Our service crews change wheels and work underneath forklift trucks, on depot floors with no power to hand.
We need a hydraulic lifting jack, worked by one person, that raises one side or one end of a truck so that stands can be set under it.

1. It lifts 7,000 kg at the lifting point over the whole of its travel, on a concrete floor, with the truck's other wheels chocked.
2. It goes under a flat chassis whose edge is 65 mm above the floor, with 250 mm of free depth behind that edge. It raises the chassis to at least 380 mm.
3. The face that touches the chassis stays flat against it all the way up.
4. At rated load the user pushes with no more than 400 N at the grip. A full lift takes no more than 110 full strokes.
5. It holds the load while the stands are placed; the stands then carry the truck. One hand controls the lowering, and rated load never sinks faster than 0.2 m/s.
6. It refuses to lift more than 125% of its rating.
7. Ready for use, it weighs no more than 60 kg. One person moves it on its own wheels and steers it with up to 100 N sideways at the grip.
8. Closed, with the handle taken off, it fits a van locker 900 mm long, 300 mm wide and 780 mm high.
9. It lives among dust, rain and spilt oil.
10. We need 1,500 a year. We are a welding and machining shop. We have no forge, and this volume does not justify dedicated tooling for large pieces.

**Design reasoning**

**Under 65 mm, up past 380 mm**

The load is 7,000 kg, or 68.7 kN, and it has to rise 315 mm from a gap that no upright cylinder fits into. So the cylinder stands outside the truck and something flat reaches in.

A toe on the side of an upright ram is the simplest answer. With the load 100 mm from the ram, its guide takes 6.9 kNm. Over a 150 mm guide that is 46 kN sideways at each end, on sliding faces. The friction would come out of the user's 400 N.

A trolley jack with a lying ram is the next. For 315 mm of lift at 50 degrees its arm is 411 mm long. With a 150 mm crank the ram pushes 68.7 × 411 / 150 = 188 kN, and every pin and plate behind the arm has to carry that, against a 60 kg limit.

I choose a pair of scissors opened by an upright ram. The ram stands on the wheel axle and the cylinder lifts the rear of an outer frame. The frame's foot rests on the floor in front, and the inner arm swings up about the axle with a saddle on its nose. The legs are 315 mm from the centre pin to axle, trunnions and foot. The saddle pin is 503 mm ahead of the axle, so 40 degrees of swing takes the saddle from 59 to 386 mm. The foot is curved to the wheels' 38 mm radius, which keeps the cylinder at the same 2.5 degree lean at every height.

A face fixed to the arm would tilt by 40 degrees, so the saddle turns on its pin. Its front edge is 27 mm ahead of the pin and 25 mm above it. It stays ahead until tan⁻¹(27/25) = 47 degrees, so a load that comes on lower down levels it. A tail below the pin leans the empty saddle back on the arm's deck.

**Pressure, strokes and the hand**

From the geometry, the ram pushes 0.80 times the load when closed and 0.89 times at the top: 55 to 61 kN. A 35.92 mm ram has 1,013 mm², which gives 54 to 60 MPa. A 45 mm ram would bring this down to about 38 MPa, but over the 390 mm stroke it displaces 620 cm³, against 395 cm³. With the same pump that is 132 strokes, and the tank would have to grow.

The pump has a 14 mm bore and a 30.5 mm stroke, or 4.7 cm³. The full lift takes 395 / 4.7 = 84 strokes. The plunger force is 60 MPa × 154 mm² = 9.2 kN. The crank's lever is at most 29.5 mm and the grip is about 900 mm from the fork's pins, so the hand pushes 303 N. I estimate 340 N with friction.

The piston only guides and stops the ram. Oil passes its flats, so the one moving high-pressure seal on the ram is a polyurethane U-cup with a back-up ring in the valve block, and a wiper below it keeps dust out. The tank surrounds the cylinder and holds about 1,317 mm² × 460 mm = 600 cm³ up to its filler.

Steel balls on coined seats serve suction, delivery, relief and release. The relief spring presses 118 N on a 1.5 mm seat and opens at about 67 MPa. The ram's length goes with that setting. A ram 40 mm longer would reach 421 mm, but it needs 62 MPa there, and 68 with friction. A relief set at 70 MPa to let that pass would open only at 129% of the rating when closed. To lower, the knob backs a stem off the release ball in the cap, and the oil leaves through a 0.9 mm throttle. At 60 MPa and a flow coefficient of 0.65 that passes 154 cm³/s, so the load sinks at 0.13 m/s.

**Steel between saddle and floor**

I estimate 410 MPa at the worst places of the frame and arm plates, which is above the yield of S355. With a margin of 1.5, S355 would have to be 26 mm thick. That adds about 15 kg and breaks the mass limit. I use 15 mm plate of 450 HB. S690QL would be enough, but 450 HB is the nearest grade in stock, and it has to be drilled slowly.

The centre pin carries 119 kN. Half of it acts over 18.5 mm between the middles of the arm plate and of the frame plate with its boss: 60 kN × 18.5 mm / 3,187 mm³ = 348 MPa. Hardened and tempered 42CrMo4 yields at about 750 MPa in this size; fatigue at the pin's 4 mm grease holes is still to be worked out.

The 18 mm saddle pin is too thin to trust. Half the load gives 34.4 kN × 8.5 mm / 568 mm³ = 514 MPa if the saddle bears only at its ends, but about 1,450 MPa if it bears evenly. A thicker pin has to be worked out.

The trunnions are separate pieces, so the block can drop between the frame plates before they go in. An M16 × 1.5 bolt draws each into a register with 90 kN, which keeps its face shut to 550 Nm. The load gives 30.5 kN × 11 mm, about 335 Nm.

The cylinder is 58 mm outside and 44 mm inside. At 67 MPa its bore sees about 250 MPa, so it is 42CrMo4 too.

**How the pieces are made**

- Plates, lugs and pivot bosses are laser cut, with pivot holes cut small and bored, then MIG welded and painted. Deck and belly plate sit 2 mm inside the arm's edges, which leaves a step for the weld.
- The foot is bent from 8 mm strip.
- The valve block is milled from S355. Its passages are straight, and each opens to a face or a socket, where it can be drilled and washed.
- The cylinder is tube, bored and honed. The tank is tube turned at its ends.
- Ram and plunger are C45: turned, induction hardened, ground and chromed.
- Cap, barrel, pins and axle are turned from alloy bar.
- Saddle and handle fork are steel castings, drilled afterwards. Their shapes would waste much bar, and they need only a pattern, no forging die.
- Wheels are turned from cast nylon, because a solid 44 mm wheel is too thick to mould soundly.
- Balls, seals, circlips, chain and most screws and plugs are bought.

**Putting it together**

Arm, frame and tank are welded first. The block gets its plugs, two of its balls and their springs, then the ram's seals, the ram, cylinder, tank and cap, and last the suction ball and the pump. The ram pad is screwed to the ram. Arm and frame are joined by the centre pin, the power unit is lowered between them, and the axle goes through arm and pad. Trunnions, wheels, link, fork and handle follow. Oil goes in last, and each jack is bled, set and tested under load.

**Against the brief**

1. 7,000 kg throughout: static strength of plates, centre pin, trunnions and cylinder met by calculation; saddle pin and axle open. **Missed above about 230 mm under a chocked truck.** The plain foot then has to slide. At a floor friction of 0.4 the ram needs 61 MPa at 230 mm and 66 at the top, and I estimate 67 and 72 with the friction of joints, wheels and seals; the relief opens at 67. The drag on the foot also presses on the wheels: at the top, moments about the foot give (68.7 × 68 + 17.4 × 386) / 454 = 25 kN on the pair. That puts 12.5 kN × 71 mm / 1,516 mm³ = 585 MPa in the axle at the arm plates and more at the ram pad, so its diameter is to be worked out again with the rollers' drag. On a floor with much grip the foot can stick. On the way down the drag turns round, and near the top the wheels can rise at a floor friction of only about 0.18. That could drop the truck, so the foot must run on steel rollers. They have to fit under the 65 mm edge and bear the whole 69 kN, since drag on the way down takes weight off the wheels; their drag, the cylinder's lean and the height at which the lift then ends are to be worked out.
2. Height: the range is met, 59 to 386 mm. **Missed with rated load at 380 mm under a chocked truck**, on the plain foot: I estimate 72 MPa there, and the relief opens at 67. Under a 65 mm edge the saddle enters only about 40 mm, because the tapered frame beside it gets too high behind that.
3. Flat contact: met after a first touch low down, open after one near the top. The load levels the saddle low down, and the flat face then bears on both sides of the pin up to full height. Only a first touch near the top could leave it tilted: the front edge is then 4 mm ahead of the pin but 37 mm above it, and friction on the edge can hold it there. For that the saddle needs a longer front lip or a device that levels it empty.
4. Hand and strokes: met at rated pressure, about 340 N and 84 strokes. Under a chocked truck the pressure can climb to the relief's. That is 338 N before friction and close to the limit, so it is to be tested.
5. Holding: to be tested; only trapped oil holds the load. Lowering: speed met by calculation, 0.13 m/s; control under a chocked truck is missed on the plain foot, where the wheels can rise, and is to be tested on the rollers.
6. Overload: only just met by calculation, so open. The relief opens at 67 / 54 = 124% of the rating when closed, and at 67 / 60 = 112% at full height. Joints, wheels and seals take about 6 of the 7 MPa left there and the rollers' drag comes on top, so the exact setting is to be found by test, with 7,000 kg at the top and 8,750 kg when closed. If no setting passes both, the scissors' lengths must change.
7. Mass: met as drawn, open with the changes. The pieces come to 51.7 kg, or 52.5 kg with oil. That leaves 7.5 kg for the rollers, the stronger handle, the changed saddle with its thicker pin and any thicker axle, which are still to be weighed. Steering: 100 N puts 1.9 kN on the 10 mm pin that keys the tank to the block, and the pin shears at about 35 kN. Whether 100 N turns the jack, and the push that tips it back onto its wheels, are to be worked out and tested.
8. Locker: met, about 805 × 268 × 700 mm with the plunger clipped up.
9. Dust and rain: wipers, paint, zinc and chrome; to be tested.
10. Volume: met in principle, with general machines and no forging. The rate is to be tested in a first batch.

One more weakness and one more hazard remain open. Each nylon wheel bears 7 kN at the lowest height and takes a small flat if a load is left standing there. Its creep is to be worked out, and the wheel made harder or wider if the flat hinders rolling. The handle bears about twice its 400 N, but not a user's whole weight on its lower stop. Someone leaning on it could fall, so handle, fork, link, plunger, their pins and the welded tank lugs have to be worked out for that weight, at some cost in mass.

I have yet to put the rollers, the stronger handle, the thicker saddle pin and the saddle's levelling into the model that follows, and to settle the axle's diameter. I won't release it without all of these.

design.py (build123d, millimetres) builds the pieces and their assembly, and ends with product, the parts list, where each made piece names the folder of its shop programs. Its other words: bodies: what moves as one, the first standing still; joins: how the copies of a body hold; joints: a tree, each at 0 in the pose drawn; after: joints that move first; holds_by: the pair that keeps a setting, or hand, or load; stops: copies that meet at the end of a range; loops: pins that close a linkage; rolls: how it runs on the floor; springs: their two ends; order: each copy with the way it comes from, and how far; show: about six seconds of the product at work; slack: loose by nature, but captive; along: threaded on before the wire is fixed; carries: the load of its use; yearly: how many are made in a year; spec: the ratings, loads, sizes and flows of such a product. Part 1 of 2:

FILE: design.py
"""Hydraulic forklift service jack, 7,000 kg: an upright ram opens a pair of scissors. Millimetres and degrees."""
from math import acos, asin, atan2, cos, degrees, dist, hypot, pi, radians, sin, sqrt, tan

from build123d import *


def swung(point, angle):
    """A point of a plane, turned anticlockwise about the origin."""
    c, s = cos(radians(angle)), sin(radians(angle))
    return point[0] * c - point[1] * s, point[0] * s + point[1] * c


def hole(at, along, d, depth, **finish):
    """A drilled hole; depth is that of the full diameter. It may be reamed, or tapped to tap_depth."""
    return dict(at=at, along=along, d=d, depth=depth, **finish)


UP, DOWN, FRONT, BACK, FAR, NEAR = (0, 0, 1), (0, 0, -1), (1, 0, 0), (-1, 0, 0), (0, 1, 0), (0, -1, 0)
STANDING = (Align.CENTER, Align.CENTER, Align.MIN)
POINT = 0.3  # length of a drill's point, in diameters
TIGHT = 0.06  # interference of the pressed pins; spring pins are drawn so too, as fitted

# Scissors. Axle, trunnions and the centre of the foot's curve lie one LEG from the centre pin,
# and the foot has the wheels' radius, so that the cylinder keeps its lean at every height.
LEG, LEAN, SHUT, LIFT = 315, 2.5, 3.5, 13.5  # SHUT: the arm's leg above level when closed; LIFT: how far it stands raised
PLATE, SHEET = 15, 8
ARM_IN, FRAME_IN = 32, 48
ARM_OUT, FRAME_OUT = ARM_IN + PLATE, FRAME_IN + PLATE
EYE_D, PIN_D = 25, 24.9

# Wheels, solid cast nylon, and axle
WHEEL_D, WHEEL_W, WHEEL_CROWN, WHEEL_CORNER, RECESS_D, RECESS = 76, 44, 3, 6, 42, 5
AXLE_HALF, SHOULDER_Y, JOURNAL_D, WHEEL_BORE = 134, 88, 19.9, 20.3
CIRCLIP_Y, CIRCLIP_D, CIRCLIP_W = 130.6, 19, 1.3  # groove for a circlip DIN 471 20 x 1.2

# Lift arm: seen from the side when closed, from the axle
PIVOT = swung((LEG, 0), SHUT)
ARM_BOTTOM, ARM_TOP, ARM_KNEE_X, ARM_PEAK, ARM_BROW = -36, 21, 190, (305, 54), (487, 19)
NOTCH, NOSE_TOP, NOSE_FRONT, CHIN_X = (501, 9), (520, 12), (532, -14), 524
SADDLE_AT, SADDLE_PIN_D = (503, -4), 18
DECK_L, DECK_SUNK, BELLY_X, BELLY_L = 180, 2, 135, 315
DECK_SLOPE = degrees(atan2(ARM_PEAK[1] - ARM_BROW[1], ARM_BROW[0] - ARM_PEAK[0]))
STOP_X, STOP_HEAD_D, STOP_Y, OIL_X = 111, 16, 58, 8

# Outer frame: seen from the side when closed, from the centre pin
TRUNNION_AT = swung((-LEG, 0), -SHUT - 2 * LEAN)
ROCKER = swung((LEG, 0), -SHUT)
FRAME_KEEL, FRAME_HEEL, FRAME_BACK, FRAME_TOP = (-31, -55), (-342, 23), (-351, 70), (-305, 101)
FOOT_W, FOOT_ARC, FOOT_TOE = 234, 46, 20
FOOT_TIP = swung((FOOT_TOE, SHEET - WHEEL_D / 2), FOOT_ARC)
FRAME_TIP = (ROCKER[0] + FOOT_TIP[0], ROCKER[1] + FOOT_TIP[1])
FRAME_SLOPE = degrees(atan2(FRAME_TOP[1] - FRAME_TIP[1], FRAME_TIP[0] - FRAME_TOP[0]))
KEEL_SLOPE = degrees(atan2(FRAME_HEEL[1] - FRAME_KEEL[1], FRAME_KEEL[0] - FRAME_HEEL[0]))
KEEL_AT_STOP = PIVOT[1] + FRAME_KEEL[1] + (PIVOT[0] + FRAME_KEEL[0] - STOP_X) * tan(radians(KEEL_SLOPE))
STOP_Z = KEEL_AT_STOP - STOP_HEAD_D / 2 / cos(radians(KEEL_SLOPE))  # closed, the frame lies on the stop screws' heads
TOE_L, TOE_GAP = 85, 6
BAR_AT, BAR_W, BAR_SLOPE = (-87, 34), 38, 20
BOSS_D, BOSS_T, WASHER_D, WASHER_T, FLANGE_D, FLANGE_T, LOCK_T, TRUNNION_LOCK_T = 58, 5, 46, 4, 46, 5, 2.2, 3.5
CENTRE_EYE_D, CENTRE_D, CENTRE_HALF, M10_CLEAR = 32, 31.9, FRAME_OUT + BOSS_T + 0.5, 11  # the centre pin bears 119 kN: 350 MPa in bending
CENTRE_DRILL, CENTRE_TAP, GREASE_Y, GREASE_D = 32, 22, ARM_IN + PLATE / 2, 4  # its bolts' holes are grease cups that feed the eyes

# Each trunnion is drawn into its register with 90 kN by a bolt M16 x 1.5 of class 10.9: its face stays shut to 550 Nm, and the rated load gives 335
TRUNNION_EYE_D, TRUNNION_D, TRUNNION_L, TRUNNION_SUNK, M16_CLEAR = 42, 41.9, 21.5, 5, 17
TRUNNION_BOLT_D, TRUNNION_BOLT_L, TRUNNION_DRILL = 16, 45, 19.5

# Saddle, from its pin. Its front edge stays ahead of the pin to 47 degrees of lift, so the load levels it; a drag of 0.8 x the load doesn't tip it.
SADDLE_W, SADDLE_H, SADDLE_FRONT, SADDLE_REAR = 62, 25, 27, 20
SADDLE_HUB, SADDLE_TAIL, SADDLE_LIP, SADDLE_SWING, RIBS, RIB_PITCH, RIB_H = 13, 27, 6, 90, 7, 6, 1.5
SADDLE_EYE_D, SADDLE_SHANK_D, SADDLE_LAND = 18.3, 17.95, 14  # the pin slips through and is tight at its near end
DECK_END = (SADDLE_AT[0] - SADDLE_REAR, ARM_BROW[1] - DECK_SUNK)  # the deck's edge stops the saddle upright, and its tail when it lies forward

# Ram and its pad
RAM_BORE, RAM_D, PAD_D, PAD_L, SET_SCREW_ANGLE = 36, 35.92, 58, 63, 45
PAD_SEAT_D, PAD_SEAT, PAD_HEAD_D, PAD_SCREW_Z = 36, 22, 15, 18  # seats of the ram and of its screw's head
RAM_L, RAM_DRILL, RAM_TAP, STUD_D, STUD_L, FINE = 450, 23, 19, 24, 31, 1.5  # its length ends the lift at 386 mm; the piston sits on a stud M24 x 1.5
PISTON_D, PISTON_H, PISTON_FLATS = 43.7, 33, 38
RELIEF_W, RELIEF_D, PORT_RUNOUT = 3, 2.3, 1.5 * FINE  # the ends of the fine threads

# Valve block, from the trunnions' axis
BLOCK_BACK, BLOCK_STEP, BLOCK_FRONT, BLOCK_HALF, TAIL_HALF = -80, -44, 55, 47, 28
BLOCK_TOP, BLOCK_UNDER, PUMP_X, TRUNNION_FLOOR = 52, -2, -59, BLOCK_HALF - TRUNNION_SUNK

# The block's hub, bores, oil passages and valves
BLOCK_BOTTOM, HUB_HALF, TANK_SEAT_D, TANK_FLOOR, CYLINDER_FLOOR, PUMP_FLOOR, PORT_D = -32, 30, 77.6, 44, 16, 37, 22
SEAL_D, SEAL_Z, SEAL_W, SEAL_H, SEAL_BACK_UP_T = 44, -20, 8, 6, 1.5  # housing of the ram's U-cup and its back-up ring
WIPER_D, WIPER_H, WIPER_MOUTH_D, WIPER_LIP = 44, 5, 39, 2  # wiper housing ISO 6195 C for a 36 rod
VALVE_X, RELIEF_Z, DELIVERY_Z, SEAT_Y, FEED_Y, GALLERY_Y = -62, 23, 7, -3, -6.5, 5
SUCTION_X, SUCTION_SEAT, TANK_PORT_X, CYLINDER_PORT_X = -55, 28, -32.5, -21
CHANNEL, CHANNEL_W, CHANNEL_FLOOR = [(SUCTION_X, GALLERY_Y), (VALVE_X, FEED_Y)], 5, 30.5  # in the pump's floor
VALVE_D, GALLERY_D, FEED_D, WAY_D, POCKET_D, DELIVERY_SEAT_D, RELIEF_SEAT_D = 9, 7.6, 4.5, 4, 7, 5, 1.5
SUCTION_BALL, DELIVERY_BALL, RELIEF_BALL, RELEASE_BALL = 6, 8, 2.5, 6  # each lies on the edge of its seat, which is coined with a blow on the ball
RELIEF_THREAD_D, RELIEF_STEP_Y, RELIEF_PLUG_L, RELIEF_PLUG_PROUD = 14, 8, 10, 3.5  # M14 x 1.5: wide enough for the holder of the seat's drill
GUIDE_D, GUIDE_T, GUIDE_STEM_D, GUIDE_STEM, RELIEF_SCREW_L, DRIVER_SLOT = 7.5, 3.5, 5, 12, 5, 1.5
RELIEF_SPRING = dict(wire=1.6, outer=8.5, active_coils=4, free_length=15.5, fitted_length=13.17)  # 118 N: opens at 67 MPa; the rated load needs 54 to 60, and friction
DELIVERY_SPRING = dict(wire=0.6, outer=7, active_coils=6, free_length=16, fitted_length=12.6)
PLUG_L, COPPER, PORT_COPPER, GALLERY_TAP, DELIVERY_TAP = 8, 1, 1.5, 9.5, 13
DELIVERY_AF, DELIVERY_HEAD, DELIVERY_SHANK, DELIVERY_STEM, DELIVERY_NECK_D, DELIVERY_NECK = 14, 7, 12, 5, 8.5, 2

# Tank and cap
TANK_D, TANK_L, CAP_T, SPANNER_R, SPANNER_D, CAP_ANGLE = 78, 486, 6, 29, 6, -33
FILLER_Z, FILLER_D, FILLER_Y = 504, 16, 43

# The cylinder inside the tank, and the seats and seals at the ends of both
CYLINDER_D, CYLINDER_BORE, CYLINDER_L, CYLINDER_THREAD = 58, 44, 493, 31
NOSE_BORE, NOSE_D, NOSE_L, NOSE_GROOVE_D, NOSE_GROOVE_Z, NOSE_GROOVE_W, BACK_UP_T = 55, 54.9, 12, 51, 3, 4.3, 1.2
SOCKET_RELIEF_D, SOCKET_RELIEF_Z, WIPER_Z = 58.4, CYLINDER_FLOOR + 10, BLOCK_BOTTOM + WIPER_LIP
TANK_WALL, TANK_FOOT_D, TANK_FOOT, TANK_MOUTH_D, TANK_MOUTH, FILLER_PILOT_D = 3.5, 77.2, 8.5, 72, 10, 12  # 0.4 of play at each end, for the pull of the welds
TANK_GROOVE_D, TANK_GROOVE_Z, CAP_GROOVE_D, CAP_GROOVE_Z, GROOVE_W = 82, 46, 67.2, -6, 3.6  # in the block and on the cap, for cords of 3
CAP_SPIGOT_D, CAP_SPIGOT, CAP_NECK_D, CAP_NECK, CAP_END = 71.6, 8.5, 70.2, -20, -48
STOPPER_THREAD_D, STOPPER_THREAD_END, STOPPER_D, STOPPER_GROOVE_D, STOPPER_GROOVE_Z = 48, -35, 43.9, 40, -45  # the cap screws into the cylinder, M48 x 1.5
TOP_THREAD, TOP_RUNOUT, LEAD_IN = 15, 2, 2
CAP_FLOOR, CAP_SEAT, CAP_WAY_Z, RELEASE_SEAT_D, THROTTLE_D, THROTTLE_L = -9, -25, -14, 4, 0.9, 3  # the throttle lets the rated load down at 0.13 m/s at most
TUBE_R, TUBE_D, TUBE_WALL, TUBE_L, TUBE_TIP = 31.8, 5, 0.5, 465, -11.5  # the return tube ends under the oil, far from the breather
KEY_R, KEY_ANGLE, KEY_W, KEY_GAP, KEY_PIN_D, KEY_PIN_L = 50, 38, 30, 12, 10, 32  # a pinned tab, welded clear of the tank's foot, keeps the handle from turning the tank

# Release valve: the body from its shoulder, the stem from its tip, the knob from its underside
BODY_AF, BODY_H, KNOB_D, KNOB_H, KNOB_Z = 38, 26, 70, 26, 53
BODY_STUD, BODY_DRILL, BODY_THREAD = 9.5, 20.5, 18
STEM_BORE, STEM_D, STEM_L, STEM_TIP_D, STEM_THREAD_D, STEM_PITCH, STEM_THREAD_END = 10, 9.9, 68, 6, 12, 1.25, 29
COLLAR_D, COLLAR_Z, COLLAR_T, STEM_GROOVE_D, STEM_GROOVE_Z, STEM_GROOVE_W = 14, 10.5, 2, 7.6, 40, 2
HUB_D, HUB_H, KNOB_BORE_L, KNOB_PIN_D, KNOB_PIN_Z = 22, 10, 16, 4, 5

# Pump and link
BARREL_AF, BARREL_H, PUMP_BORE, PLUNGER_D = 27, 76, 14, 13.93
BARREL_STUD, BARREL_NOSE_D, BARREL_NOSE = 12, 19, 14.5
PUMP_WIPER_D, PUMP_WIPER_H, PUMP_MOUTH_D, PUMP_WIPER_Z = 20, 4, 16.5, 69.5  # wiper housing ISO 6195 C for a 14 rod
PUMP_LEAD_D, PUMP_LEAD_R, PUMP_EDGE_R = 15.4, 2, 0.2  # the seal's lead-in under the wiper, its edges rounded to ISO 3601-2
PLUNGER_L, PLUNGER_END, PLUNGER_GROOVE_D, PLUNGER_GROOVE_Z, PLUNGER_GROOVE_W = 128, 9, 10.7, 5, 4  # from foot to pin, and the rest
LINK_Z, LINK_L, LINK_D, LINK_END_D, SLEEVE_HALF, CLEVIS_L, CLEVIS_TOP = 194, 228, 23, 28, 17, 36, 11
SLEEVE_BORE, SLEEVE_DEPTH, SLOT_W, SLOT_L = 15.5, 29, 13, 26
LINK_EYE_D, LINK_PIN_D, CLIP_GROOVE_D, CLIP_GROOVE_W, PIN_END = 10, 9.9, 8, 1.1, 3  # grooves for E-clips DIN 6799 8

# Handle: z along it and x square to it, from the fork's pins
FORK_AT, RAISED = (-32, 410), 56
LUG_H, LUG_BACK, LUG_IN, LUG_OUT, FORK_PIN_D, FORK_PIN_TIGHT, FORK_EYE_D = 25, -44, 22, 49, 12, 0.03, 12.3
FORK_IN, FORK_OUT, FORK_END, FORK_ROOT, FORK_BACK, FORK_FACET, FORK_R = 50, 59, -12, 42, 62, 16, 11
FORK_H, HANDLE_X, CRANK_EYE_D = 34, -6, 10.2
CRANK = swung((PUMP_X - FORK_AT[0], LINK_Z + LINK_L - FORK_AT[1]), RAISED - 90)
CRANK_T, CRANK_R, CRANK_ROOT, FORK_PIN_SUNK, PULLER_DRILL, PULLER_TAP = 12, 11, 13, 17, 15, 12
SEAM, JOINT, HANDLE_END, SCREW_IN, LOWER_D, UPPER_D, GRIP_D, GRIP_L = 136, 568, 941, 42, 30, 28, 33, 84
SPIGOT_D, SPIGOT_L, LOWER_WALL, UPPER_WALL, GRIP_BORE, GRIP_END = 23.4, 70, 3, 5, 27, 4

# Transport clip on its chain
RING_D, RING_WIRE, CHAIN_WIRE, CHAIN_PITCH, CHAIN_W, CHAIN_LINKS = 30, 1.6, 2, 12, 7.5, 24
CLIP_T, CLIP_W, CLIP_L, CLIP_TAB_W, CLIP_TAB, CLIP_HOLE_D, CLIP_HOLE_Z = 1, 19, 46, 8, 13, 4, 5
CLIP_R, CLIP_LEAN, CLIP_LEG, CLIP_FLARE, CLIP_LIP = 4, 6, 18.5, 36, 2.5  # its mouth is 13 wide, and passes the plunger with 20 N

# Drilled holes
ARM_EYES = [hole((0, 0, PLATE), DOWN, 24.5, PLATE, ream=EYE_D), hole((*PIVOT, PLATE), DOWN, CENTRE_EYE_D, PLATE + 1, angle=180), hole((*SADDLE_AT, PLATE), DOWN, 17.5, PLATE, ream=SADDLE_PIN_D)]
ARM_HOLES = [hole((STOP_X, STOP_Z, PLATE), DOWN, 8.5, PLATE + 6, tap=10, tap_depth=PLATE + 3), hole((OIL_X, ARM_TOP, PLATE / 2), NEAR, 4, 15)]
FRAME_EYES = [hole((*at, PLATE), DOWN, d, PLATE + 1, angle=180) for at, d in (((0, 0), CENTRE_EYE_D), (TRUNNION_AT, TRUNNION_EYE_D))]
BOSS_EYE = [hole((0, 0, BOSS_T), DOWN, CENTRE_EYE_D, BOSS_T + 1, angle=180)]
GREASE_WAYS = [hole((CENTRE_D / 2, 0, end * GREASE_Y), BACK, GREASE_D, CENTRE_D / 2) for end in (-1, 1)]
SADDLE_EYE = [hole((0, 0, SADDLE_W / 2), DOWN, 18, SADDLE_W, ream=SADDLE_EYE_D)]
SET_WAY = (*swung((0, 1), -SET_SCREW_ANGLE), 0)
PAD_HOLES = [hole((0, -PAD_D / 2, 0), FAR, 9, PAD_D),
             hole((-PAD_D / 2 * SET_WAY[0], -PAD_D / 2 * SET_WAY[1], 0), SET_WAY, 8.5, 24, tap=10, tap_depth=21)]
SUCTION_POCKET = hole((SUCTION_X, GALLERY_Y, PUMP_FLOOR), DOWN, POCKET_D, PUMP_FLOOR - SUCTION_SEAT - POINT * POCKET_D)
RELIEF_POCKET = hole((VALVE_X, TAIL_HALF, RELIEF_Z), NEAR, VALVE_D, TAIL_HALF - SEAT_Y - POINT * VALVE_D)
GALLERIES = [hole((BLOCK_BACK, GALLERY_Y, z), FRONT, GALLERY_D, x - BLOCK_BACK - 1) for x, z in ((TANK_PORT_X, RELIEF_Z), (CYLINDER_PORT_X, DELIVERY_Z))]  # suction, delivery
BLOCK_HOLES = [
    hole((*swung((KEY_R, 0), KEY_ANGLE), BLOCK_TOP), DOWN, KEY_PIN_D, KEY_PIN_L - KEY_GAP - SHEET),
    *GALLERIES, *[hole(gallery["at"], FRONT, 9, GALLERY_TAP + 1.5, tap=10, pitch=1, tap_depth=GALLERY_TAP) for gallery in GALLERIES],
    hole((VALVE_X, TAIL_HALF, DELIVERY_Z), NEAR, VALVE_D, TAIL_HALF - SEAT_Y - POINT * VALVE_D, tap=10, pitch=1, tap_depth=DELIVERY_TAP),
    hole((VALVE_X, FEED_Y, CHANNEL_FLOOR), DOWN, FEED_D, CHANNEL_FLOOR - DELIVERY_Z + 3),  # from the pump to delivery and relief
    hole((TANK_PORT_X, GALLERY_Y, TANK_FLOOR), DOWN, WAY_D, TANK_FLOOR - RELIEF_Z),
    hole((CYLINDER_PORT_X, GALLERY_Y, CYLINDER_FLOOR), DOWN, WAY_D, CYLINDER_FLOOR - DELIVERY_Z),
    hole((SUCTION_X, GALLERY_Y, PUMP_FLOOR), DOWN, WAY_D - 0.2, PUMP_FLOOR - RELIEF_Z, ream=WAY_D),  # the suction and delivery seats are reamed round
    hole((VALVE_X, TAIL_HALF, DELIVERY_Z), NEAR, DELIVERY_SEAT_D - 0.2, TAIL_HALF - FEED_Y, ream=DELIVERY_SEAT_D)]
TANK_HOLES = [hole((0, -TANK_D / 2, FILLER_Z - TANK_FLOOR), FAR, FILLER_PILOT_D + 0.2, TANK_WALL + 1)]
FILLER_HOLES = [hole((0, 0, FILLER_Y), DOWN, 9, 13, tap=10, pitch=1, tap_depth=10)]
LUG_HOLES = [hole((FORK_AT[0], LUG_OUT, LUG_H / 2), NEAR, 11.7, FORK_PIN_SUNK, ream=FORK_PIN_D)]  # blind: its floor stops the pin
KEY_HOLES = [hole((KEY_R, 0, SHEET), DOWN, KEY_PIN_D, SHEET)]
CAP_HOLES = [hole((0, TUBE_R, CAP_NECK), UP, TUBE_D + 0.1, TUBE_TIP - CAP_NECK), hole((0, CAP_NECK_D / 2, CAP_WAY_Z), NEAR, WAY_D, CAP_NECK_D / 2 - 3),
             *[hole((x, 0, CAP_T), DOWN, SPANNER_D, 4) for x in (-SPANNER_R, SPANNER_R)]]
STEM_HOLES = [hole((0, STEM_D / 2, KNOB_Z + KNOB_PIN_Z), NEAR, KNOB_PIN_D, STEM_D)]
KNOB_HOLES = [hole((0, HUB_D / 2, KNOB_PIN_Z), NEAR, KNOB_PIN_D, HUB_D)]
PLUNGER_HOLES = [hole((0, PLUNGER_D / 2, PLUNGER_L), NEAR, 9.7, PLUNGER_D, ream=LINK_EYE_D)]
LINK_HOLES = [hole((0, LINK_END_D / 2, z), NEAR, 9.7, LINK_END_D, ream=LINK_EYE_D) for z in (0, LINK_L)]
FORK_HOLES = [*[hole((0, side * FORK_OUT, 0), (0, -side, 0), FORK_EYE_D, FORK_OUT - FORK_IN) for side in (-1, 1)],
              hole((CRANK[0], -FORK_OUT, CRANK[1]), FAR, CRANK_EYE_D, FORK_OUT + CRANK_T / 2),  # drill and link pin pass the near cheek, where the ring then hangs
              hole((HANDLE_X + SPIGOT_D / 2, 0, SEAM + SCREW_IN), BACK, 4.2, SPIGOT_D + 4, tap=5, tap_depth=SPIGOT_D + 2)]
UPPER_HOLES = [hole((SPIGOT_D / 2, 0, JOINT - SCREW_IN), BACK, 4.2, SPIGOT_D + 4, tap=5, tap_depth=SPIGOT_D + 2)]
LOWER_HOLES = [hole((LOWER_D / 2, 0, z), BACK, 5.8, LOWER_D) for z in (SEAM + SCREW_IN, JOINT - SCREW_IN)]


# Features, for use inside a BuildPart
def rod(d, z0, z1, mode=Mode.ADD):
    with Locations((0, 0, (z0 + z1) / 2)):
        Cylinder(d / 2, abs(z1 - z0), mode=mode)


def bore(d, z0, z1):
    rod(d, z0, z1, Mode.SUBTRACT)

def groove(d, z, width):
    """A groove in the outside, down to d, from z upward."""
    with BuildSketch(Plane.XY.offset(z)) as land:
        Circle(d + 10)
        Circle(d / 2, mode=Mode.SUBTRACT)
    extrude(land.sketch, width, mode=Mode.SUBTRACT)


def hexagon(flats, height):
    """A hexagon on z = 0, its upper corners turned off."""
    with BuildSketch() as section:
        RegularPolygon(flats / 2, 6, major_radius=False)
    extrude(section.sketch, height)
    Cone(flats / 2 - 0.5 + height, flats / 2 - 0.5, height, align=STANDING, mode=Mode.INTERSECT)


def drill(holes):
    for h in holes:
        with Locations(Plane(h["at"], z_dir=h["along"])):
            bore(h.get("ream", h["d"]), 0, h["depth"])
            with Locations((0, 0, h["depth"] + POINT * h["d"] / 2)):
                Cone(h["d"] / 2, 0, POINT * h["d"], mode=Mode.SUBTRACT)
            if "tap" in h:
                bore(h["tap"], 0, h["tap_depth"])


def rims(*circles):
    """The round edges about z with these (diameter, z)."""
    return [e for e in edges().filter_by(GeomType.CIRCLE) if any(dist((2 * e.radius, *e.arc_center), (d, 0, 0, z)) < 0.01 for d, z in circles)]

def strip(length, width, thickness):
    with BuildPart() as plate:
        Box(length, width, thickness, align=(Align.MIN, Align.CENTER, Align.MIN))
    return plate.part


def ring(outside, inside, height):
    with BuildPart() as part:
        rod(outside, 0, height)
        bore(inside, 0, height)
    return part.part


# Frame plates, arm plates and belly plate bear 410 MPa at the rated load, too much for S355: they are of weldable quenched and tempered plate.
# S690QL is enough; the nearest grade in stock is 450 HB, and they are drilled as slowly as that asks
def make_frame_plate():
    seat = [(ROCKER[0] + x, ROCKER[1] + z) for x, z in (swung((0, SHEET - WHEEL_D / 2), a) for a in (0, FOOT_ARC / 2, FOOT_ARC))]
    with BuildPart() as plate:
        with BuildSketch():
            with BuildLine():
                Polyline(FRAME_HEEL, FRAME_KEEL, (ROCKER[0], FRAME_KEEL[1]), seat[0])
                ThreePointArc(*seat)
                Polyline(seat[2], FRAME_TIP, FRAME_TOP)
                ThreePointArc(FRAME_TOP, FRAME_BACK, FRAME_HEEL)
            make_face()
        extrude(amount=PLATE, dir=UP)
        drill(FRAME_EYES)
    return plate.part


def make_pivot_boss():
    with BuildPart() as boss:
        rod(BOSS_D, 0, BOSS_T)
        drill(BOSS_EYE)
    return boss.part


def foot_line(radius):
    """A face of the foot from heel to toe, about the centre of its curve, with the middle of the curve lowest."""
    heel, middle, knee = (swung((0, -radius), a) for a in (-FOOT_ARC / 2, 0, FOOT_ARC / 2))
    return heel, middle, knee, swung((FOOT_TOE, -radius), FOOT_ARC / 2)


def make_foot():
    sole, top = foot_line(WHEEL_D / 2), foot_line(WHEEL_D / 2 - SHEET)
    with BuildPart() as foot:
        with BuildSketch(Plane.XZ):
            with BuildLine():
                ThreePointArc(*sole[:3])
                Polyline(*sole[2:], top[3], top[2])
                ThreePointArc(*top[:3])
                Line(top[0], sole[0])
            make_face()
        extrude(amount=FOOT_W / 2, both=True)
    return foot.part


def make_toe_plate():
    return strip(TOE_L, 2 * FRAME_IN, SHEET)


def make_cross_bar():
    return strip(BAR_W, 2 * FRAME_IN, PLATE)


def make_arm_plate():
    tail = (ARM_BOTTOM - ARM_TOP) / 2, (ARM_BOTTOM + ARM_TOP) / 2
    with BuildPart() as plate:
        with BuildSketch():
            with BuildLine():
                Line((0, ARM_BOTTOM), (CHIN_X, ARM_BOTTOM))
                ThreePointArc((CHIN_X, ARM_BOTTOM), NOSE_FRONT, NOSE_TOP)
                ThreePointArc(NOSE_TOP, NOTCH, ARM_BROW)
                Polyline(ARM_BROW, ARM_PEAK, (ARM_KNEE_X, ARM_TOP), (0, ARM_TOP))
                ThreePointArc((0, ARM_TOP), tail, (0, ARM_BOTTOM))
            make_face()
        extrude(amount=PLATE, dir=UP)
        drill(ARM_EYES + ARM_HOLES)
    return plate.part


def make_deck():
    return strip(DECK_L, 2 * ARM_IN, SHEET)


def make_belly_plate():
    return strip(BELLY_L, 2 * ARM_IN, SHEET)


def make_centre_pin():
    with BuildPart() as pin:
        rod(CENTRE_D, -CENTRE_HALF, CENTRE_HALF)
        chamfer(rims((CENTRE_D, -CENTRE_HALF), (CENTRE_D, CENTRE_HALF)), 1)
        drill([hole((0, 0, end * CENTRE_HALF), (0, 0, -end), 8.5, CENTRE_DRILL, tap=10, tap_depth=CENTRE_TAP) for end in (-1, 1)] + GREASE_WAYS)
    return pin.part


def make_pivot_washer():
    return ring(WASHER_D, M10_CLEAR, WASHER_T)


def make_trunnion():
    with BuildPart() as trunnion:
        rod(FLANGE_D, 0, FLANGE_T)
        rod(TRUNNION_D, -TRUNNION_L, 0)
        bore(M16_CLEAR, -TRUNNION_L, FLANGE_T)
        chamfer(rims((FLANGE_D, FLANGE_T), (TRUNNION_D, -TRUNNION_L)), 0.5)
    return trunnion.part


def make_saddle():
    """Its tail outweighs the long front lip, so that it leans on the deck."""
    under = SADDLE_H - SADDLE_LIP
    with BuildPart() as saddle:
        with BuildSketch() as section:
            Circle(SADDLE_HUB)
            Polygon((0, -SADDLE_HUB), (SADDLE_HUB, 0), (SADDLE_HUB, SADDLE_HUB), (SADDLE_FRONT, under), (SADDLE_FRONT, SADDLE_H), (-SADDLE_REAR, SADDLE_H),
                    (-SADDLE_REAR, SADDLE_HUB), (-SADDLE_HUB, 0), (-SADDLE_HUB, -SADDLE_TAIL), (0, -SADDLE_TAIL), align=None)
            fillet([section.vertices().sort_by_distance(corner)[0] for corner in ((SADDLE_HUB, SADDLE_HUB), (-SADDLE_HUB, 0), (0, -SADDLE_HUB), (0, -SADDLE_TAIL))], 3)
            with Locations(((SADDLE_FRONT - SADDLE_REAR) / 2, SADDLE_H)), GridLocations(RIB_PITCH, 0, RIBS, 1):
                Circle(RIB_H, mode=Mode.SUBTRACT)
        extrude(amount=SADDLE_W / 2, both=True)
        drill(SADDLE_EYE)
    return saddle.part


def make_saddle_pin():
    with BuildPart() as pin:
        rod(SADDLE_SHANK_D, -ARM_OUT, ARM_OUT)
        rod(SADDLE_PIN_D + TIGHT, ARM_OUT - SADDLE_LAND, ARM_OUT)
        chamfer(rims((SADDLE_SHANK_D, -ARM_OUT), (SADDLE_PIN_D + TIGHT, ARM_OUT)), 1)
    return pin.part


def make_axle():
    with BuildPart() as axle:
        rod(PIN_D, 0, SHOULDER_Y)
        rod(JOURNAL_D, SHOULDER_Y, AXLE_HALF)
        chamfer(rims((JOURNAL_D, AXLE_HALF), (PIN_D, SHOULDER_Y)), 0.8)
        groove(CIRCLIP_D, CIRCLIP_Y, CIRCLIP_W)
        mirror(about=Plane.XY)
    return axle.part


def make_wheel():
    half, rim = WHEEL_W / 2, WHEEL_D / 2 - WHEEL_CROWN
    with BuildPart() as wheel:
        with BuildSketch(Plane.XZ) as section:
            with BuildLine():
                Polyline((rim, half), (WHEEL_BORE / 2, half), (WHEEL_BORE / 2, -half), (rim, -half))
                ThreePointArc((rim, -half), (WHEEL_D / 2, 0), (rim, half))
            make_face()
            fillet(section.vertices().group_by(Axis.X)[-1], WHEEL_CORNER)
        revolve(axis=Axis.Z)
        bore(RECESS_D, half - RECESS, half)
    return wheel.part


def make_ram_pad():
    with BuildPart() as pad:
        rod(PAD_D, -PAD_L / 2, PAD_L / 2)
        chamfer(rims((PAD_D, -PAD_L / 2), (PAD_D, PAD_L / 2)), 1)
        bore(EYE_D, -PAD_L / 2, PAD_L / 2)
        with Locations(Plane((0, 0, 0), z_dir=FAR)):
            bore(PAD_SEAT_D, PAD_SEAT, PAD_D)
            bore(PAD_HEAD_D, -PAD_D, PAD_SCREW_Z)
        drill(PAD_HOLES)
    return pad.part


def make_ram():
    with BuildPart() as ram:
        rod(RAM_D, 0, RAM_L)
        rod(STUD_D, RAM_L, RAM_L + STUD_L)
        chamfer(rims((RAM_D, 0), (STUD_D, RAM_L + STUD_L)), 1.2)
        groove(STUD_D - RELIEF_D, RAM_L, RELIEF_W)
        drill([hole((0, 0, 0), UP, 6.8, RAM_DRILL, tap=8, tap_depth=RAM_TAP)])
    return ram.part


def make_piston():
    """It guides and stops the ram; the oil passes its flats."""
    with BuildPart() as piston:
        rod(PISTON_D, 0, PISTON_H)
        chamfer(rims((PISTON_D, PISTON_H)), 1)
        Box(PISTON_FLATS, PISTON_D, 2 * PISTON_H, mode=Mode.INTERSECT)
        bore(STUD_D, 0, PISTON_H)
    return piston.part


def port(d, top, floor):
    """A flat-bottomed hole with a fine thread."""
    bore(d - FINE, floor, top)
    bore(d, floor + PORT_RUNOUT, top)


def make_valve_block():
    with BuildPart() as block:
        for back, front, half, bottom in ((BLOCK_STEP, BLOCK_FRONT, BLOCK_HALF, BLOCK_UNDER), (BLOCK_BACK, 0, TAIL_HALF, BLOCK_UNDER), (-HUB_HALF, HUB_HALF, BLOCK_HALF, BLOCK_BOTTOM)):
            with Locations((back, 0, bottom)):
                Box(front - back, 2 * half, BLOCK_TOP - bottom, align=(Align.MIN, Align.CENTER, Align.MIN))
        bore(TANK_SEAT_D, TANK_FLOOR, BLOCK_TOP)
        chamfer(rims((TANK_SEAT_D, BLOCK_TOP)), 0.6)
        bore(TANK_GROOVE_D, TANK_GROOVE_Z, TANK_GROOVE_Z + GROOVE_W)
        bore(NOSE_BORE, CYLINDER_FLOOR, SOCKET_RELIEF_Z)  # seal bore, relief and thread M58 x 1.5 for the cylinder
        bore(SOCKET_RELIEF_D, SOCKET_RELIEF_Z, SOCKET_RELIEF_Z + RELIEF_W)
        bore(CYLINDER_D, SOCKET_RELIEF_Z, TANK_FLOOR)
        bore(RAM_BORE, BLOCK_BOTTOM, CYLINDER_FLOOR)
        chamfer(rims((NOSE_BORE, SOCKET_RELIEF_Z), (RAM_BORE, CYLINDER_FLOOR)), FINE / 2)
        bore(SEAL_D, SEAL_Z, SEAL_Z + SEAL_W)
        bore(WIPER_D, WIPER_Z, WIPER_Z + WIPER_H)
        bore(WIPER_MOUTH_D, BLOCK_BOTTOM, WIPER_Z)
        with Locations((PUMP_X, 0, 0)):
            port(PORT_D, BLOCK_TOP, PUMP_FLOOR)
        with Locations(Rot(90, 0, 0), Rot(-90, 0, 0)):
            bore(TRUNNION_EYE_D, TRUNNION_FLOOR, BLOCK_HALF)
            port(TRUNNION_BOLT_D, TRUNNION_FLOOR, TRUNNION_FLOOR - TRUNNION_DRILL)
        with Locations(Plane((VALVE_X, 0, RELIEF_Z), z_dir=FAR)):
            port(RELIEF_THREAD_D, TAIL_HALF, RELIEF_STEP_Y)
            bore(RELIEF_SEAT_D, FEED_Y, TAIL_HALF)
        with BuildSketch(Plane.XY.offset(CHANNEL_FLOOR)):
            SlotArc(Edge.make_line(*CHANNEL), CHANNEL_W)
        extrude(amount=PUMP_FLOOR - CHANNEL_FLOOR, mode=Mode.SUBTRACT)
        drill([SUCTION_POCKET, RELIEF_POCKET, *BLOCK_HOLES])
    return block.part


def make_cylinder():
    """Its bore is honed. The foot screws into the block, and the cap into its top."""
    core, step = STOPPER_THREAD_D - FINE, CYLINDER_L - TOP_THREAD - TOP_RUNOUT
    with BuildPart() as tube:
        rod(NOSE_D, 0, NOSE_L)
        rod(CYLINDER_D, NOSE_L, CYLINDER_L)
        bore(CYLINDER_BORE, 0, CYLINDER_L)
        bore(core, step, CYLINDER_L)
        bore(STOPPER_THREAD_D, CYLINDER_L - TOP_THREAD, CYLINDER_L)
        with Locations((0, 0, step - LEAD_IN)):
            Cone(CYLINDER_BORE / 2, core / 2, LEAD_IN, align=STANDING, mode=Mode.SUBTRACT)
        chamfer(rims((NOSE_D, 0), (CYLINDER_D, NOSE_L)), 1)
        chamfer(rims((CYLINDER_BORE, 0)), 2.5)  # clears the oil port
        groove(NOSE_GROOVE_D, NOSE_GROOVE_Z, NOSE_GROOVE_W)
    return tube.part


def make_tank():
    with BuildPart() as tank:
        rod(TANK_FOOT_D, 0, TANK_FOOT)
        rod(TANK_D, TANK_FOOT, TANK_L)
        bore(TANK_D - 2 * TANK_WALL, 0, TANK_L)
        bore(TANK_MOUTH_D, TANK_L - TANK_MOUTH, TANK_L)
        chamfer(rims((TANK_FOOT_D, 0), (TANK_MOUTH_D, TANK_L)), 1)
        drill(TANK_HOLES)
    return tank.part


def against_tank(y0, y1):
    """A plate that fits the back of the tank."""
    with BuildSketch() as plan:
        Polygon((LUG_BACK, y0), (0, y0), (0, y1), (LUG_BACK, y1), align=None)
        Circle(TANK_D / 2, mode=Mode.SUBTRACT)
    extrude(plan.sketch, LUG_H)


def make_tank_lug():
    with BuildPart() as lug:
        against_tank(LUG_IN, LUG_OUT)
        drill(LUG_HOLES)
    return lug.part


def make_handle_stop():
    with BuildPart() as stop:
        against_tank(-LUG_IN, LUG_IN)  # keeps the raised fork from denting the tank
    return stop.part


def make_tank_key():
    with BuildPart() as key:
        with BuildSketch():
            SlotCenterPoint((KEY_R / 2, 0), (KEY_R, 0), KEY_W)
            Circle(TANK_D / 2, mode=Mode.SUBTRACT)
        extrude(amount=SHEET)
        drill(KEY_HOLES)
    return key.part


def make_filler_boss():
    with BuildPart() as boss:
        rod(FILLER_D, TANK_D / 2, FILLER_Y)
        rod(FILLER_PILOT_D, TANK_D / 2 - TANK_WALL, TANK_D / 2)
        drill(FILLER_HOLES)
    return boss.part


def make_cap():
    """It clamps the tank and closes the cylinder. The oil leaves by the throttle, the release seat, the cross way and the return tube."""
    with BuildPart() as cap:
        rod(TANK_D, 0, CAP_T)
        rod(CAP_SPIGOT_D, -CAP_SPIGOT, 0)
        rod(CAP_NECK_D, CAP_NECK, -CAP_SPIGOT)
        rod(STOPPER_THREAD_D, STOPPER_THREAD_END, CAP_NECK)
        rod(STOPPER_D, CAP_END, STOPPER_THREAD_END)
        with Locations((0, 0, -CAP_SPIGOT - LEAD_IN)):
            Cone(CAP_NECK_D / 2, CAP_SPIGOT_D / 2, LEAD_IN, align=STANDING)
        fillet(rims((TANK_D, CAP_T)), 3)
        chamfer(rims((STOPPER_D, CAP_END)), 0.6)
        chamfer(rims((STOPPER_THREAD_D, STOPPER_THREAD_END)), 1)
        groove(CAP_GROOVE_D, CAP_GROOVE_Z, GROOVE_W)
        groove(STOPPER_THREAD_D - RELIEF_D, CAP_NECK - RELIEF_W, RELIEF_W)
        groove(STOPPER_GROOVE_D, STOPPER_GROOVE_Z, NOSE_GROOVE_W)
        port(PORT_D, CAP_T, CAP_FLOOR)
        drill([hole((0, 0, CAP_FLOOR), DOWN, d, CAP_FLOOR - tip - POINT * d) for d, tip in ((VALVE_D, CAP_SEAT), (RELEASE_SEAT_D, CAP_END + THROTTLE_L))])
        bore(THROTTLE_D, CAP_END, CAP_SEAT)
        drill(CAP_HOLES)
    return cap.part


def make_return_tube():
    """It hangs from its mitred tip, whose long side shuts the outer mouth of the cap's cross way."""
    with BuildPart() as tube:
        add(Pos(0, 0, -TUBE_L) * ring(TUBE_D, TUBE_D - 2 * TUBE_WALL, TUBE_L + 1))
        split(bisect_by=Plane((0, TUBE_D / 2, 0), z_dir=(0, 1, -1)))
    return tube.part


def make_release_body():
    with BuildPart() as body:
        hexagon(BODY_AF, BODY_H)
        rod(PORT_D, -BODY_STUD, 0)
        chamfer(rims((PORT_D, -BODY_STUD)), 1)
        groove(PORT_D - RELIEF_D, -RELIEF_W, RELIEF_W)
        bore(STEM_BORE, -BODY_STUD, BODY_H)
        drill([hole((0, 0, -BODY_STUD), UP, 10.8, BODY_DRILL, tap=STEM_THREAD_D, tap_depth=BODY_THREAD)])
    return body.part

def make_release_stem():
    with BuildPart() as stem:
        rod(STEM_TIP_D, 0, COLLAR_Z)
        rod(COLLAR_D, COLLAR_Z, COLLAR_Z + COLLAR_T)
        rod(STEM_THREAD_D, COLLAR_Z + COLLAR_T, STEM_THREAD_END)
        rod(STEM_D, STEM_THREAD_END, STEM_L)
        chamfer(rims((STEM_D, STEM_L), (STEM_THREAD_D, STEM_THREAD_END), (STEM_TIP_D, 0)), 0.6)
        groove(STEM_BORE, COLLAR_Z + COLLAR_T, RELIEF_W)
        groove(STEM_GROOVE_D, STEM_GROOVE_Z, STEM_GROOVE_W)
        drill(STEM_HOLES)
    return stem.part

def make_knob():
    """Its rim is knurled."""
    with BuildPart() as knob:
        rod(HUB_D, 0, HUB_H)
        rod(KNOB_D, HUB_H, KNOB_H)
        chamfer(rims((KNOB_D, KNOB_H)), 4)
        chamfer(rims((KNOB_D, HUB_H)), 1.5)
        drill([hole((0, 0, 0), UP, STEM_BORE, KNOB_BORE_L), *KNOB_HOLES])
    return knob.part


def make_pump_barrel():
    with BuildPart() as barrel:
        hexagon(BARREL_AF, BARREL_H)
        rod(PORT_D, -BARREL_STUD, 0)
        rod(BARREL_NOSE_D, -BARREL_NOSE, -BARREL_STUD)  # keeps the suction ball in its pocket
        chamfer(rims((PORT_D, -BARREL_STUD)), 1)
        groove(PORT_D - RELIEF_D, -RELIEF_W, RELIEF_W)
        with BuildSketch(Plane.XZ) as section:  # the bore, which leads the plunger's seal in from above
            knee = (PUMP_BORE / 2, PUMP_WIPER_Z - LEAD_IN)
            Polygon((0, -BARREL_NOSE), (PUMP_BORE / 2, -BARREL_NOSE), knee, (PUMP_LEAD_D / 2, PUMP_WIPER_Z), (0, PUMP_WIPER_Z), align=None)
            fillet(section.vertices().sort_by_distance(knee)[0], PUMP_LEAD_R)
        revolve(axis=Axis.Z, mode=Mode.SUBTRACT)
        bore(PUMP_WIPER_D, PUMP_WIPER_Z, PUMP_WIPER_Z + PUMP_WIPER_H)
        bore(PUMP_MOUTH_D, PUMP_WIPER_Z, BARREL_H)
        fillet(rims((PUMP_LEAD_D, PUMP_WIPER_Z)), PUMP_EDGE_R)
    return barrel.part


def make_plunger():
    with BuildPart() as plunger:
        rod(PLUNGER_D, 0, PLUNGER_L + PLUNGER_END)
        chamfer(rims((PLUNGER_D, 0), (PLUNGER_D, PLUNGER_L + PLUNGER_END)), 0.8)
        groove(PLUNGER_GROOVE_D, PLUNGER_GROOVE_Z, PLUNGER_GROOVE_W)
        drill(PLUNGER_HOLES)
    return plunger.part


def make_link():
    top, neck = LINK_L + CLEVIS_TOP, LINK_L - CLEVIS_L
    with BuildPart() as link:
        rod(LINK_END_D, -SLEEVE_HALF, SLEEVE_HALF)
        rod(LINK_D, SLEEVE_HALF, neck)
        rod(LINK_END_D, neck, top)
        chamfer(rims((LINK_END_D, top)), 4)
        chamfer(rims((LINK_END_D, -SLEEVE_HALF)), 1)
        with Locations((0, 0, top)):
            Box(LINK_END_D, SLOT_W, 2 * SLOT_L, mode=Mode.SUBTRACT)
        drill([hole((0, 0, -SLEEVE_HALF), UP, SLEEVE_BORE, SLEEVE_DEPTH), *LINK_HOLES])
    return link.part


LINK_CLIP = LINK_END_D / 2 + 0.3
FORK_CLIP = FORK_OUT + 0.7


def make_link_pin():
    with BuildPart() as pin:
        rod(LINK_PIN_D, 0, LINK_CLIP + PIN_END)
        chamfer(rims((LINK_PIN_D, LINK_CLIP + PIN_END)), 0.5)
        groove(CLIP_GROOVE_D, LINK_CLIP, CLIP_GROOVE_W)
        mirror(about=Plane.XY)
    return pin.part


def make_fork_pin():
    """It is pressed home in its lug, and drawn by its thread M5"""
    d, inner, outer = FORK_PIN_D + FORK_PIN_TIGHT, LUG_OUT - FORK_PIN_SUNK, FORK_CLIP + PIN_END
    with BuildPart() as pin:
        rod(d, inner, outer)
        chamfer(rims((d, inner), (d, outer)), 0.5)
        groove(CLIP_GROOVE_D, FORK_CLIP, CLIP_GROOVE_W)
        drill([hole((0, 0, outer), DOWN, 4.2, PULLER_DRILL, tap=5, tap_depth=PULLER_TAP)])
    return pin.part


def make_fork_casting():
    """The fork, with the crank that works the link and the stub that carries the handle."""
    under = CRANK[1] - CRANK_R
    with BuildPart() as fork:
        with BuildSketch(Plane.YZ.offset(HANDLE_X)) as plan:
            with Locations((0, (FORK_END + FORK_BACK) / 2)):
                Rectangle(2 * FORK_OUT, FORK_BACK - FORK_END)
            chamfer(plan.vertices().group_by(Axis.Y)[-1], FORK_FACET)
            with Locations((0, FORK_END)):
                RectangleRounded(2 * FORK_IN, 2 * (FORK_ROOT - FORK_END), FORK_R, mode=Mode.SUBTRACT)
        extrude(amount=FORK_H / 2, both=True)
        chamfer(fork.edges().filter_by(Axis.Y).group_by(Axis.Z)[0], 4)
        with BuildSketch(Plane.XZ):
            with BuildLine():
                Polyline((CRANK[0], under), (HANDLE_X, under), (HANDLE_X + CRANK_ROOT, FORK_ROOT), (HANDLE_X - CRANK_ROOT, FORK_ROOT), (CRANK[0] - CRANK_R, CRANK[1]))
                RadiusArc((CRANK[0], under), (CRANK[0] - CRANK_R, CRANK[1]), CRANK_R)
            make_face()
        extrude(amount=CRANK_T / 2, both=True)
        fillet(fork.faces().sort_by_distance((HANDLE_X, FORK_IN / 2, FORK_ROOT))[0].inner_wires()[0].edges(), 1.5)
        with Locations((HANDLE_X, 0, 0)):
            rod(LOWER_D, FORK_BACK, SEAM)
            rod(SPIGOT_D, SEAM, SEAM + SPIGOT_L)
        root, neck, seam, tip = fork.edges().filter_by(GeomType.CIRCLE).sort_by(SortBy.RADIUS).sort_by(Axis.Z)[-4:]
        chamfer([seam, tip], 1)
        fillet(neck, 0.5)
        fillet(root, 1.5)
    return fork.part


def make_fork():
    with BuildPart() as fork:
        add(make_fork_casting())
        drill(FORK_HOLES)
    return fork.part


def make_lower_handle():
    with BuildPart() as tube:
        rod(LOWER_D, SEAM, JOINT)
        bore(LOWER_D - 2 * LOWER_WALL, SEAM, JOINT)
        drill(LOWER_HOLES)
    return tube.part


def make_upper_handle():
    with BuildPart() as tube:
        rod(SPIGOT_D, JOINT - SPIGOT_L, JOINT)
        rod(UPPER_D, JOINT, HANDLE_END)
        bore(UPPER_D - 2 * UPPER_WALL, JOINT - SPIGOT_L, HANDLE_END)
        chamfer(rims((SPIGOT_D, JOINT - SPIGOT_L), (UPPER_D, JOINT), (UPPER_D, HANDLE_END)), 0.8)
        drill(UPPER_HOLES)
    return tube.part


def make_grip():
    with BuildPart() as grip:
        rod(GRIP_D, GRIP_END - GRIP_L, GRIP_END)
        fillet(rims((GRIP_D, GRIP_END)), 3)
        bore(GRIP_BORE, GRIP_END - GRIP_L, 0)
    return grip.part


def make_relief_guide():
    with BuildPart() as guide:
        rod(GUIDE_D, -GUIDE_T, 0)
        rod(GUIDE_STEM_D, 0, GUIDE_STEM)
        chamfer(rims((GUIDE_D, -GUIDE_T)), 2)  # clears the seat's cone, and lets the oil by
        with Locations((0, 0, -GUIDE_T)):
            Cone(RELIEF_BALL / 2, 0, POINT * RELIEF_BALL, align=STANDING, mode=Mode.SUBTRACT)
    return guide.part


def make_relief_screw():
    with BuildPart() as screw:
        rod(RELIEF_THREAD_D, 0, RELIEF_SCREW_L)
        chamfer(rims((RELIEF_THREAD_D, RELIEF_SCREW_L)), 0.6)
        with Locations((0, 0, RELIEF_SCREW_L)):
            Box(RELIEF_THREAD_D, DRIVER_SLOT, 2 * DRIVER_SLOT, mode=Mode.SUBTRACT)
    return screw.part


def make_relief_spring():
    return ring(RELIEF_SPRING["outer"], RELIEF_SPRING["outer"] - 2 * RELIEF_SPRING["wire"], RELIEF_SPRING["fitted_length"])


def make_delivery_plug():
    """Its stem guides the spring and stops the ball."""
    with BuildPart() as plug:
        hexagon(DELIVERY_AF, DELIVERY_HEAD)
        rod(10, -DELIVERY_SHANK, 0)
        rod(GUIDE_STEM_D, -DELIVERY_SHANK - DELIVERY_STEM, -DELIVERY_SHANK)
        chamfer(rims((10, -DELIVERY_SHANK)), 0.6)
        groove(DELIVERY_NECK_D, -DELIVERY_NECK, DELIVERY_NECK)
    return plug.part


def make_delivery_spring():
    return ring(DELIVERY_SPRING["outer"], DELIVERY_SPRING["outer"] - 2 * DELIVERY_SPRING["wire"], DELIVERY_SPRING["fitted_length"])


def make_transport_clip():
    """A sprung channel that snaps round the raised plunger, between barrel and link. Its tab stands behind the link, and keeps the chain off its ends."""
    corner = CLIP_R + CLIP_T / 2
    with BuildPart() as clip:
        with BuildSketch(Plane.XZ):
            with BuildLine():
                web = Line((0, CLIP_T / 2), (CLIP_W / 2 - CLIP_R - CLIP_T, CLIP_T / 2))
                bend = JernArc(web @ 1, web % 1, corner, 90 + CLIP_LEAN)
                leg = Line(bend @ 1, bend @ 1 + (bend % 1) * CLIP_LEG)
                mouth = JernArc(leg @ 1, leg % 1, corner, -CLIP_FLARE)
                Line(mouth @ 1, mouth @ 1 + (mouth % 1) * CLIP_LIP)
            trace(line_width=CLIP_T)
            mirror(about=Plane.YZ)
        extrude(amount=CLIP_L)
        with BuildSketch() as tab:
            Rectangle(CLIP_TAB_W, CLIP_TAB, align=(Align.CENTER, Align.MIN))
            fillet(tab.vertices().group_by(Axis.Y)[-1], 2)
            with Locations((0, CLIP_TAB - CLIP_HOLE_Z)):
                Circle(CLIP_HOLE_D / 2, mode=Mode.SUBTRACT)
        extrude(amount=CLIP_T)
    return clip.part


# Standard parts
def o_ring(inside, cord):
    with BuildPart() as part:
        Torus((inside + cord) / 2, cord / 2)
    return part.part


def lip_ring(*corners):
    """A seal, from the corners (diameter, z) of its section."""
    with BuildPart() as part:
        with BuildSketch(Plane.XZ):
            Polygon(*[(d / 2, z) for d, z in corners], align=None)
        revolve(axis=Axis.Z)
    return part.part


def u_cup(inside, outside, height):
    """Its lips point up, and are drawn into rod and groove."""
    return lip_ring((inside, 0), (outside, 0), (outside, height / 2), (outside + 1, height), (outside - 2, height),
                    ((inside + outside) / 2, height / 2), (inside + 2, height), (inside - 1, height), (inside, height / 2))


def wiper(inside, outside, height, mouth):
    return lip_ring((inside, 0), (outside, 0), (outside, height), (mouth - 0.4, height), (inside + 0.8, height + WIPER_LIP), (inside, height + WIPER_LIP))


def ball(d):
    with BuildPart() as part:
        Sphere(d / 2)
    return part.part


def key_socket(flats, top, depth):
    with BuildSketch(Plane.XY.offset(top)) as section:
        RegularPolygon(flats / 2, 6, major_radius=False)
    extrude(section.sketch, -depth, mode=Mode.SUBTRACT)


def socket_screw(d, length, head_d, head_h, key):
    """A screw or plug with a hexagon socket; without a head, a set screw."""
    with BuildPart() as screw:
        rod(d, -length, 0)
        if head_h:
            rod(head_d, 0, head_h)
            chamfer(rims((head_d, head_h)), 0.4)
        key_socket(key, head_h, 0.6 * key)
    return screw.part


def hex_bolt(d, length, flats, head_h):
    with BuildPart() as bolt:
        hexagon(flats, head_h)
        rod(d, -length, 0)
    return bolt.part


def hex_nut():
    with BuildPart() as nut:
        hexagon(16, 8.4)
        bore(10, 0, 8.4)
    return nut.part


def open_ring(outside, inside, height, gap):
    with BuildPart() as clip:
        add(ring(outside, inside, height))
        Box(outside, gap, 2 * height, align=(Align.MIN, Align.CENTER, Align.CENTER), mode=Mode.SUBTRACT)
    return clip.part


def chain():
    """It hangs down from the inside of its first link."""
    with BuildPart() as link:
        with BuildSketch(Plane.XZ, mode=Mode.PRIVATE) as loop:
            SlotOverall(CHAIN_PITCH + CHAIN_WIRE - 0.2, CHAIN_W - CHAIN_WIRE, rotation=90)
        path = Plane.XZ.from_local_coords(loop.sketch_local).wire()
        with BuildSketch(Plane(path @ 0, z_dir=path % 0)):
            Circle(CHAIN_WIRE / 2)
        sweep(path=path)
    with BuildPart() as links:
        with Locations(*[Location((0, 0, -(k + 0.5) * CHAIN_PITCH), (0, 0, 90 * k)) for k in range(CHAIN_LINKS)]):
            add(link.part)
    return links.part


# Where the moving groups stand
def opening(lift):
    """From the axle to the trunnions."""
    return 2 * LEG * sin(radians(SHUT + lift + LEAN))


def lift_at(gap):
    return degrees(asin(gap / 2 / LEG)) - SHUT - LEAN


def linkage(turn):
    """The link's swing on the crank and the plunger's rise, with the handle turned up so far."""
    x, z = swung(CRANK, 90 - RAISED - turn)
    tilt = asin((FORK_AT[0] + x - PUMP_X) / LINK_L)
    return degrees(tilt) - turn, FORK_AT[1] + z - LINK_L * cos(tilt) - LINK_Z


ram = Pos(0, 0, WHEEL_D / 2) * Rot(0, LEAN, 0)
arm = Pos(0, 0, WHEEL_D / 2) * Rot(0, -LIFT, 0)
frame = arm * Pos(PIVOT[0], 0, PIVOT[1]) * Rot(0, 2 * LIFT, 0)
unit = ram * Pos(0, 0, opening(LIFT))
cap = unit * Pos(0, 0, TANK_FLOOR + TANK_L)
handle = unit * Pos(FORK_AT[0], 0, FORK_AT[1]) * Rot(0, RAISED - 90, 0)
saddle = arm * Pos(SADDLE_AT[0], 0, SADDLE_AT[1])
pump = unit * Pos(PUMP_X, 0, BLOCK_TOP + PORT_COPPER)
plunger = unit * Pos(PUMP_X, 0, LINK_Z - PLUNGER_L)
link = unit * Pos(PUMP_X, 0, LINK_Z)
upright = Rot(90, 0, 0)  # stands a flat piece up along the jack
hook = Pos((handle * Pos(CRANK[0], -(FORK_IN + FORK_OUT) / 2, CRANK[1])).position)


def seated(ball_d, seat_d):
    """A ball lies on the edge of the hole in a drilled cone: how far its centre is from the cone's tip."""
    return POINT * seat_d + sqrt(ball_d**2 - seat_d**2) / 2


relief = unit * Pos(VALVE_X, SEAT_Y + seated(RELIEF_BALL, RELIEF_SEAT_D), RELIEF_Z) * Rot(-90, 0, 0)
guide = relief * Pos(0, 0, RELIEF_BALL / 2 * hypot(1, 2 * POINT) - POINT * RELIEF_BALL + GUIDE_T)
